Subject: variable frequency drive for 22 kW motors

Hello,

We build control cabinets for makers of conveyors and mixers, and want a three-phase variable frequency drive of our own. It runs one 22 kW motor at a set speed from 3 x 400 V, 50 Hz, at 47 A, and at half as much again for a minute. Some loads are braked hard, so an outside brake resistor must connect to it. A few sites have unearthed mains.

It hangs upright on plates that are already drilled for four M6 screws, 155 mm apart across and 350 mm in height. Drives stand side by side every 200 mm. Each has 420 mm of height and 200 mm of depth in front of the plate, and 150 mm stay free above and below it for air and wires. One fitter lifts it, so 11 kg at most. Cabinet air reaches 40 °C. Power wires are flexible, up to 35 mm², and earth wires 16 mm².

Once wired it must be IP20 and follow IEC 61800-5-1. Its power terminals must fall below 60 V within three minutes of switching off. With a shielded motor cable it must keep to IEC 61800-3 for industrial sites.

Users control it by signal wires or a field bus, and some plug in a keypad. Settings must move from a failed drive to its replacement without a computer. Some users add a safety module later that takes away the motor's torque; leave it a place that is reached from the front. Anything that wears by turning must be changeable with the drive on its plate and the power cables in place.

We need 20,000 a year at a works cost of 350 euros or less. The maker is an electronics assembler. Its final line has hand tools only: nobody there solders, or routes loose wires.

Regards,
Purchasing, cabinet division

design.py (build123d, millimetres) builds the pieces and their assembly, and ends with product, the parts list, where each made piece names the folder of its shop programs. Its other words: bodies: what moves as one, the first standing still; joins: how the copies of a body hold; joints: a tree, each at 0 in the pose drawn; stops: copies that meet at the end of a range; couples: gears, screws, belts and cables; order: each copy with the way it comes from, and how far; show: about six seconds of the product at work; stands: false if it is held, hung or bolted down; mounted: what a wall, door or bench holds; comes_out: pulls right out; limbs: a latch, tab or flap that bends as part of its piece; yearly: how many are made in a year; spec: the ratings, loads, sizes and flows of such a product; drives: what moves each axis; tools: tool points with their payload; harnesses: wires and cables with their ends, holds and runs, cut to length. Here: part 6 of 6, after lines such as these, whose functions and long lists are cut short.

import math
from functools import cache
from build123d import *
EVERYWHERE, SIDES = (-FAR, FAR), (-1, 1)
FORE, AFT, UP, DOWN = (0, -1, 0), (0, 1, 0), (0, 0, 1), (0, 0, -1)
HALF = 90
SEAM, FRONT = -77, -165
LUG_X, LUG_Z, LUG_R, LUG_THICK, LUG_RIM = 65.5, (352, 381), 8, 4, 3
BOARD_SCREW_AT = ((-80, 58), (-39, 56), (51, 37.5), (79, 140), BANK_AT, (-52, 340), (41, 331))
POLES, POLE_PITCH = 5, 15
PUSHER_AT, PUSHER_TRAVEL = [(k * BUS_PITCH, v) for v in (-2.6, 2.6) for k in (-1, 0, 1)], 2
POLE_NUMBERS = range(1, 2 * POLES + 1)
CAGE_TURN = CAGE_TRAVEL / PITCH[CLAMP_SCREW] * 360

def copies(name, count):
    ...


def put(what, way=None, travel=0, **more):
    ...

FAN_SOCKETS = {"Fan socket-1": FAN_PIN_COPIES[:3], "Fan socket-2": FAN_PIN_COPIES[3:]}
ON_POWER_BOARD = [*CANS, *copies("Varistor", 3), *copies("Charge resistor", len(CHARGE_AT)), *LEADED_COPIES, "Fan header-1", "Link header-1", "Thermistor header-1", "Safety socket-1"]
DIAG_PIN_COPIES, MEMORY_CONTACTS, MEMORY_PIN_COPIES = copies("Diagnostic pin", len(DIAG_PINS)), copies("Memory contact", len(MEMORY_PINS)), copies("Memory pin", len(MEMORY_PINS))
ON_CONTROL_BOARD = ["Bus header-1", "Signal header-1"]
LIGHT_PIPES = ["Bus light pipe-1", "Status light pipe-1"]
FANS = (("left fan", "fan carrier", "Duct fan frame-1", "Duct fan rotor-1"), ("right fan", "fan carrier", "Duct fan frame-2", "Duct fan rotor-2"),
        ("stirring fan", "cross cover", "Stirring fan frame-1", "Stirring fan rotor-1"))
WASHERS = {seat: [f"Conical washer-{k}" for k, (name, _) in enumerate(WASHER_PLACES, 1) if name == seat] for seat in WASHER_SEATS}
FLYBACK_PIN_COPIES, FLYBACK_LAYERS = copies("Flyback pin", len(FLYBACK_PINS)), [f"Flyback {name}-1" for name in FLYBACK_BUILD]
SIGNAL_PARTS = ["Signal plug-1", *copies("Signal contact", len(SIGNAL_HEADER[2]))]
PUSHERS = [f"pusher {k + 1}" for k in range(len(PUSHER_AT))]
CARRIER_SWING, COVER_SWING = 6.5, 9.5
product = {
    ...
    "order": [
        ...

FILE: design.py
        {"group": "choke lead 1", "steps": [put("Choke lead-1"), put("Clinch nut-1", path=[[0, 3, 0], [0, 0, -20]])]},
        {"group": "choke lead 2", "steps": [put("Choke lead-2"), put("Clinch nut-2", path=[[0, 3, 0], [0, 0, -20]])]},
        # The choke and the flyback transformer are impregnated when they are complete; their windings' routes list it
        {"group": "link choke", "steps": [
            put("Choke bobbin-1"), *[put(layer, in_place="wound") for layer in (copies("Choke margin", 2), "Choke winding-1", "Choke wrap-1")],
            *[put(f"@choke lead {k}", [s, 0, 0], 20) for k, s in enumerate(SIDES, 1)],
            put("Choke E core-1", DOWN, 70), put("Choke gap-1", UP, 10), put("Choke I core-1", UP, 20)]},
        put("@link choke", AFT, 110), put(WASHERS["choke"], AFT, 70), put(copies("Choke screw", 4), AFT, 70),
        put("Insulating sheet-1", FORE, 30), put(["Lead sleeve-1", "IT bush-1"], FORE, 30),
        *[{"group": f"pole {k}", "steps": [put(f"Terminal cage-{k}"), put(f"Terminal bar-{k}", DOWN if k <= POLES else UP, 20), put(f"Terminal screw-{k}", FORE, 20)]} for k in POLE_NUMBERS],
        *[{"group": f"terminal {n + 1}", "steps": [put(f"Terminal base-{n + 1}"), *[put(f"@pole {n * POLES + k + 1}", FORE, 45) for k in range(POLES)],
                                                   put(f"Terminal body-{n + 1}", FORE, 45)]} for n in range(2)],
        {"group": "wound ring", "steps": [put("Filter case-2"), put("Filter core-1", FORE, 25), put("Filter case-1", FORE, 25), put(copies("Filter winding", 3), in_place="wound")]},
        {"group": "filter choke", "steps": [put("Filter base-1"), put("@wound ring", FORE, 40)]},
        {"group": "flyback coil", "steps": [put(FLYBACK_PIN_COPIES), put("Flyback bobbin-1", FORE, 15), *[put(layer, in_place="wound") for layer in FLYBACK_LAYERS]]},
        {"group": "flyback transformer", "steps": [put("@flyback coil"), put("Flyback core-1", UP, 15), put("Flyback core-2", DOWN, 30)]},
        *[{"group": f"fan socket {k}", "steps": [put(pins), put(socket, UP, 15)]} for k, (socket, pins) in enumerate(FAN_SOCKETS.items(), 1)],
        # The power module is soldered by machine before the tall parts go in, and is screwed down later through the board.
        # The three large boards are lacquered once the parts of their groups are soldered; their routes list the lacquer earlier
        {"group": "power board", "steps": [
            put("Power board-1"), put("Power module-1", AFT, 20), put("@fan socket 1", AFT, 20), put("@fan socket 2", AFT, 20), put(ON_POWER_BOARD, FORE, 20),
            put("@flyback transformer", FORE, 30), put("@filter choke", FORE, 70), put("@terminal 1", FORE, 70), put("@terminal 2", FORE, 70)]},
        put("Thermal paste-1", FORE, 40), put("@power board", FORE, 60), put(WASHERS["module"] + WASHERS["lead"], FORE, 90), put(copies("Module screw", 4), FORE, 90),
        put([*copies("Board screw", len(BOARD_SCREW_AT)), *copies("Choke lead screw", 2), *copies("Long spacer", 4)], FORE, 80),
        {"group": "interface board", "steps": [put("Interface board-1"), put(["Link socket-1", "Relay header-1"], AFT, 20), put("Control socket-1", FORE, 20)]},
        put("@interface board", FORE, 50), put([*copies("Interface screw", 3), "Short spacer-1"], FORE, 40),
        put("Capacitor holder-1", FORE, 20), put("Housing-1", FORE, 100), put("IT screw-1", FORE, 80),
        *[put(pair, FORE, 90) for pair in (copies("Earth clamp", 2), WASHERS["earth"], copies("Earth screw", 2))],
        put("Motor shield-1", DOWN, 30), put(copies("Shield washer", 2), DOWN, 40), put(copies("Shield screw", 2), DOWN, 40),
        {"group": "dummy plug", "steps": [put("Socket cap-1"), put("Safety bridge-1", AFT, 35)]},
        put("Slot blank-1", FORE, 85), put("@dummy plug", FORE, 85),
        {"group": "duct plate", "steps": [put("Duct plate-1"), put("Duct seal-2", FORE, 20)]},
        put("Duct seal-1", AFT, 80), put("@duct plate", AFT, 90), put(copies("Duct screw", 4), AFT, 20),
        {"group": "fan carrier", "steps": [put("Fan carrier-1"), *[put([frame, rotor], UP, 50) for _, _, frame, rotor in FANS[:2]], put(copies("Fan plug", 2), UP, 30)]},
        put("@fan carrier", DOWN, 75),
        {"group": "cross cover", "steps": [put("Cross cover-1"), put(list(FANS[2][2:]), AFT, 50), put("Fan plug-3", AFT, 20)]},
        put("@cross cover", FORE, 70),
        {"group": "control board", "steps": [put("Control board-1"), put(ON_CONTROL_BOARD, FORE, 15), put(["Control header-1", "Earth sleeve-1"], AFT, 15),
                                             put(["Diagnostic socket-1", *DIAG_PIN_COPIES], FORE, 15), put(["Memory socket-1", *MEMORY_CONTACTS], FORE, 15)]},
        {"group": "control cover", "steps": [put("Control cover-1"), put(LIGHT_PIPES, AFT, 25), put("Switch flap-1", FORE, 20)]},
        {"group": "control unit", "steps": [put("Control base-1"), put("@control board", FORE, 30), put("@control cover", FORE, 30)]},
        put("Signal shield-1", FORE, 30), put("@control unit", FORE, 35), put("Earth spring-1", FORE, 20), put("Unit screw-1", FORE, 30),
        put(["Bus plug-1", *copies("Bus pusher", 6)], UP, 40), put("Relay plug-1", UP, 40), put(SIGNAL_PARTS, path=[[0, 0, -10], [0, -30, 0]]),
        {"group": "memory board", "steps": [put("Memory board-1"), put(["Memory header-1", *MEMORY_PIN_COPIES], AFT, 10)]},
        {"group": "memory module", "steps": [put("Memory case-1"), put("@memory board", AFT, 10), put("Memory label-1", FORE, 10)]},
        put("@memory module", FORE, 20), put("Thermistor plug-1", DOWN, 55), put("Front label-1", FORE, 20), put("Side label-1", [1, 0, 0], 10),
    ],
    "show": [
        {"move": {**{f"terminal screw {k}": 0.6 * CAGE_TURN for k in POLE_NUMBERS}, **dict.fromkeys(PUSHERS, PUSHER_TRAVEL)}, "seconds": 1},
        {"move": dict.fromkeys(PUSHERS, 0), "seconds": 0.3},
        {"light": True, "seconds": 0.5},
        {"move": {"cover latch 1": COVER_SWING, "cover latch 2": COVER_SWING, "carrier latch 1": CARRIER_SWING, "carrier latch 2": CARRIER_SWING,
                  "bus plug": 10, "relay plug": 16, "signal plug": 9, "thermistor plug": 9, "memory module": 14}, "seconds": 0.5},
        {"move": {"cross cover": 60, "fan carrier": 42}, "seconds": 1},
        {"move": {"left fan": 2880, "right fan": 2880, "stirring fan": 1440}, "seconds": 1.5, "steady": True},
        {"move": {"cross cover": 0, "fan carrier": 0}, "seconds": 1},
        {"move": {"cover latch 1": 0, "cover latch 2": 0, "carrier latch 1": 0, "carrier latch 2": 0,
                  "bus plug": 0, "relay plug": 0, "signal plug": 0, "thermistor plug": 0, "memory module": 0}, "seconds": 0.5},
    ],
    "stands": False,
    "mounted": ["Chassis-1"],   # on the fitter's four M6 screws
    "spec": {
        "size": [2 * HALF, -FRONT, LUG_Z[1]],
        "grams": 8000,
        "volts": 400, "amps": 47, "hz": 50, "watts": 22000, "ka": 5, "bil_kv": 4, "watts_lost": 600, "cooling": "AF", "ip": 20,   # the watts are the driven motor's, at its shaft
        "mates": [["Heat sink-1", "sink 17"], ["Power module-1", "module 17"], ["Choke E core-1", "EI core 108"], ["Choke bobbin-1", "EI bobbin 108"]],
        "loads": [{"joint": "terminal screw 1", "newton_metres": 3.8}],   # the tightening torque for 35 mm2
        "swap": {"pull": FORE, "grip": "Cross cover-1", "release": "latch", "live": False, "tools": True},   # the stirring fan; a small screwdriver frees its latches
    },
}
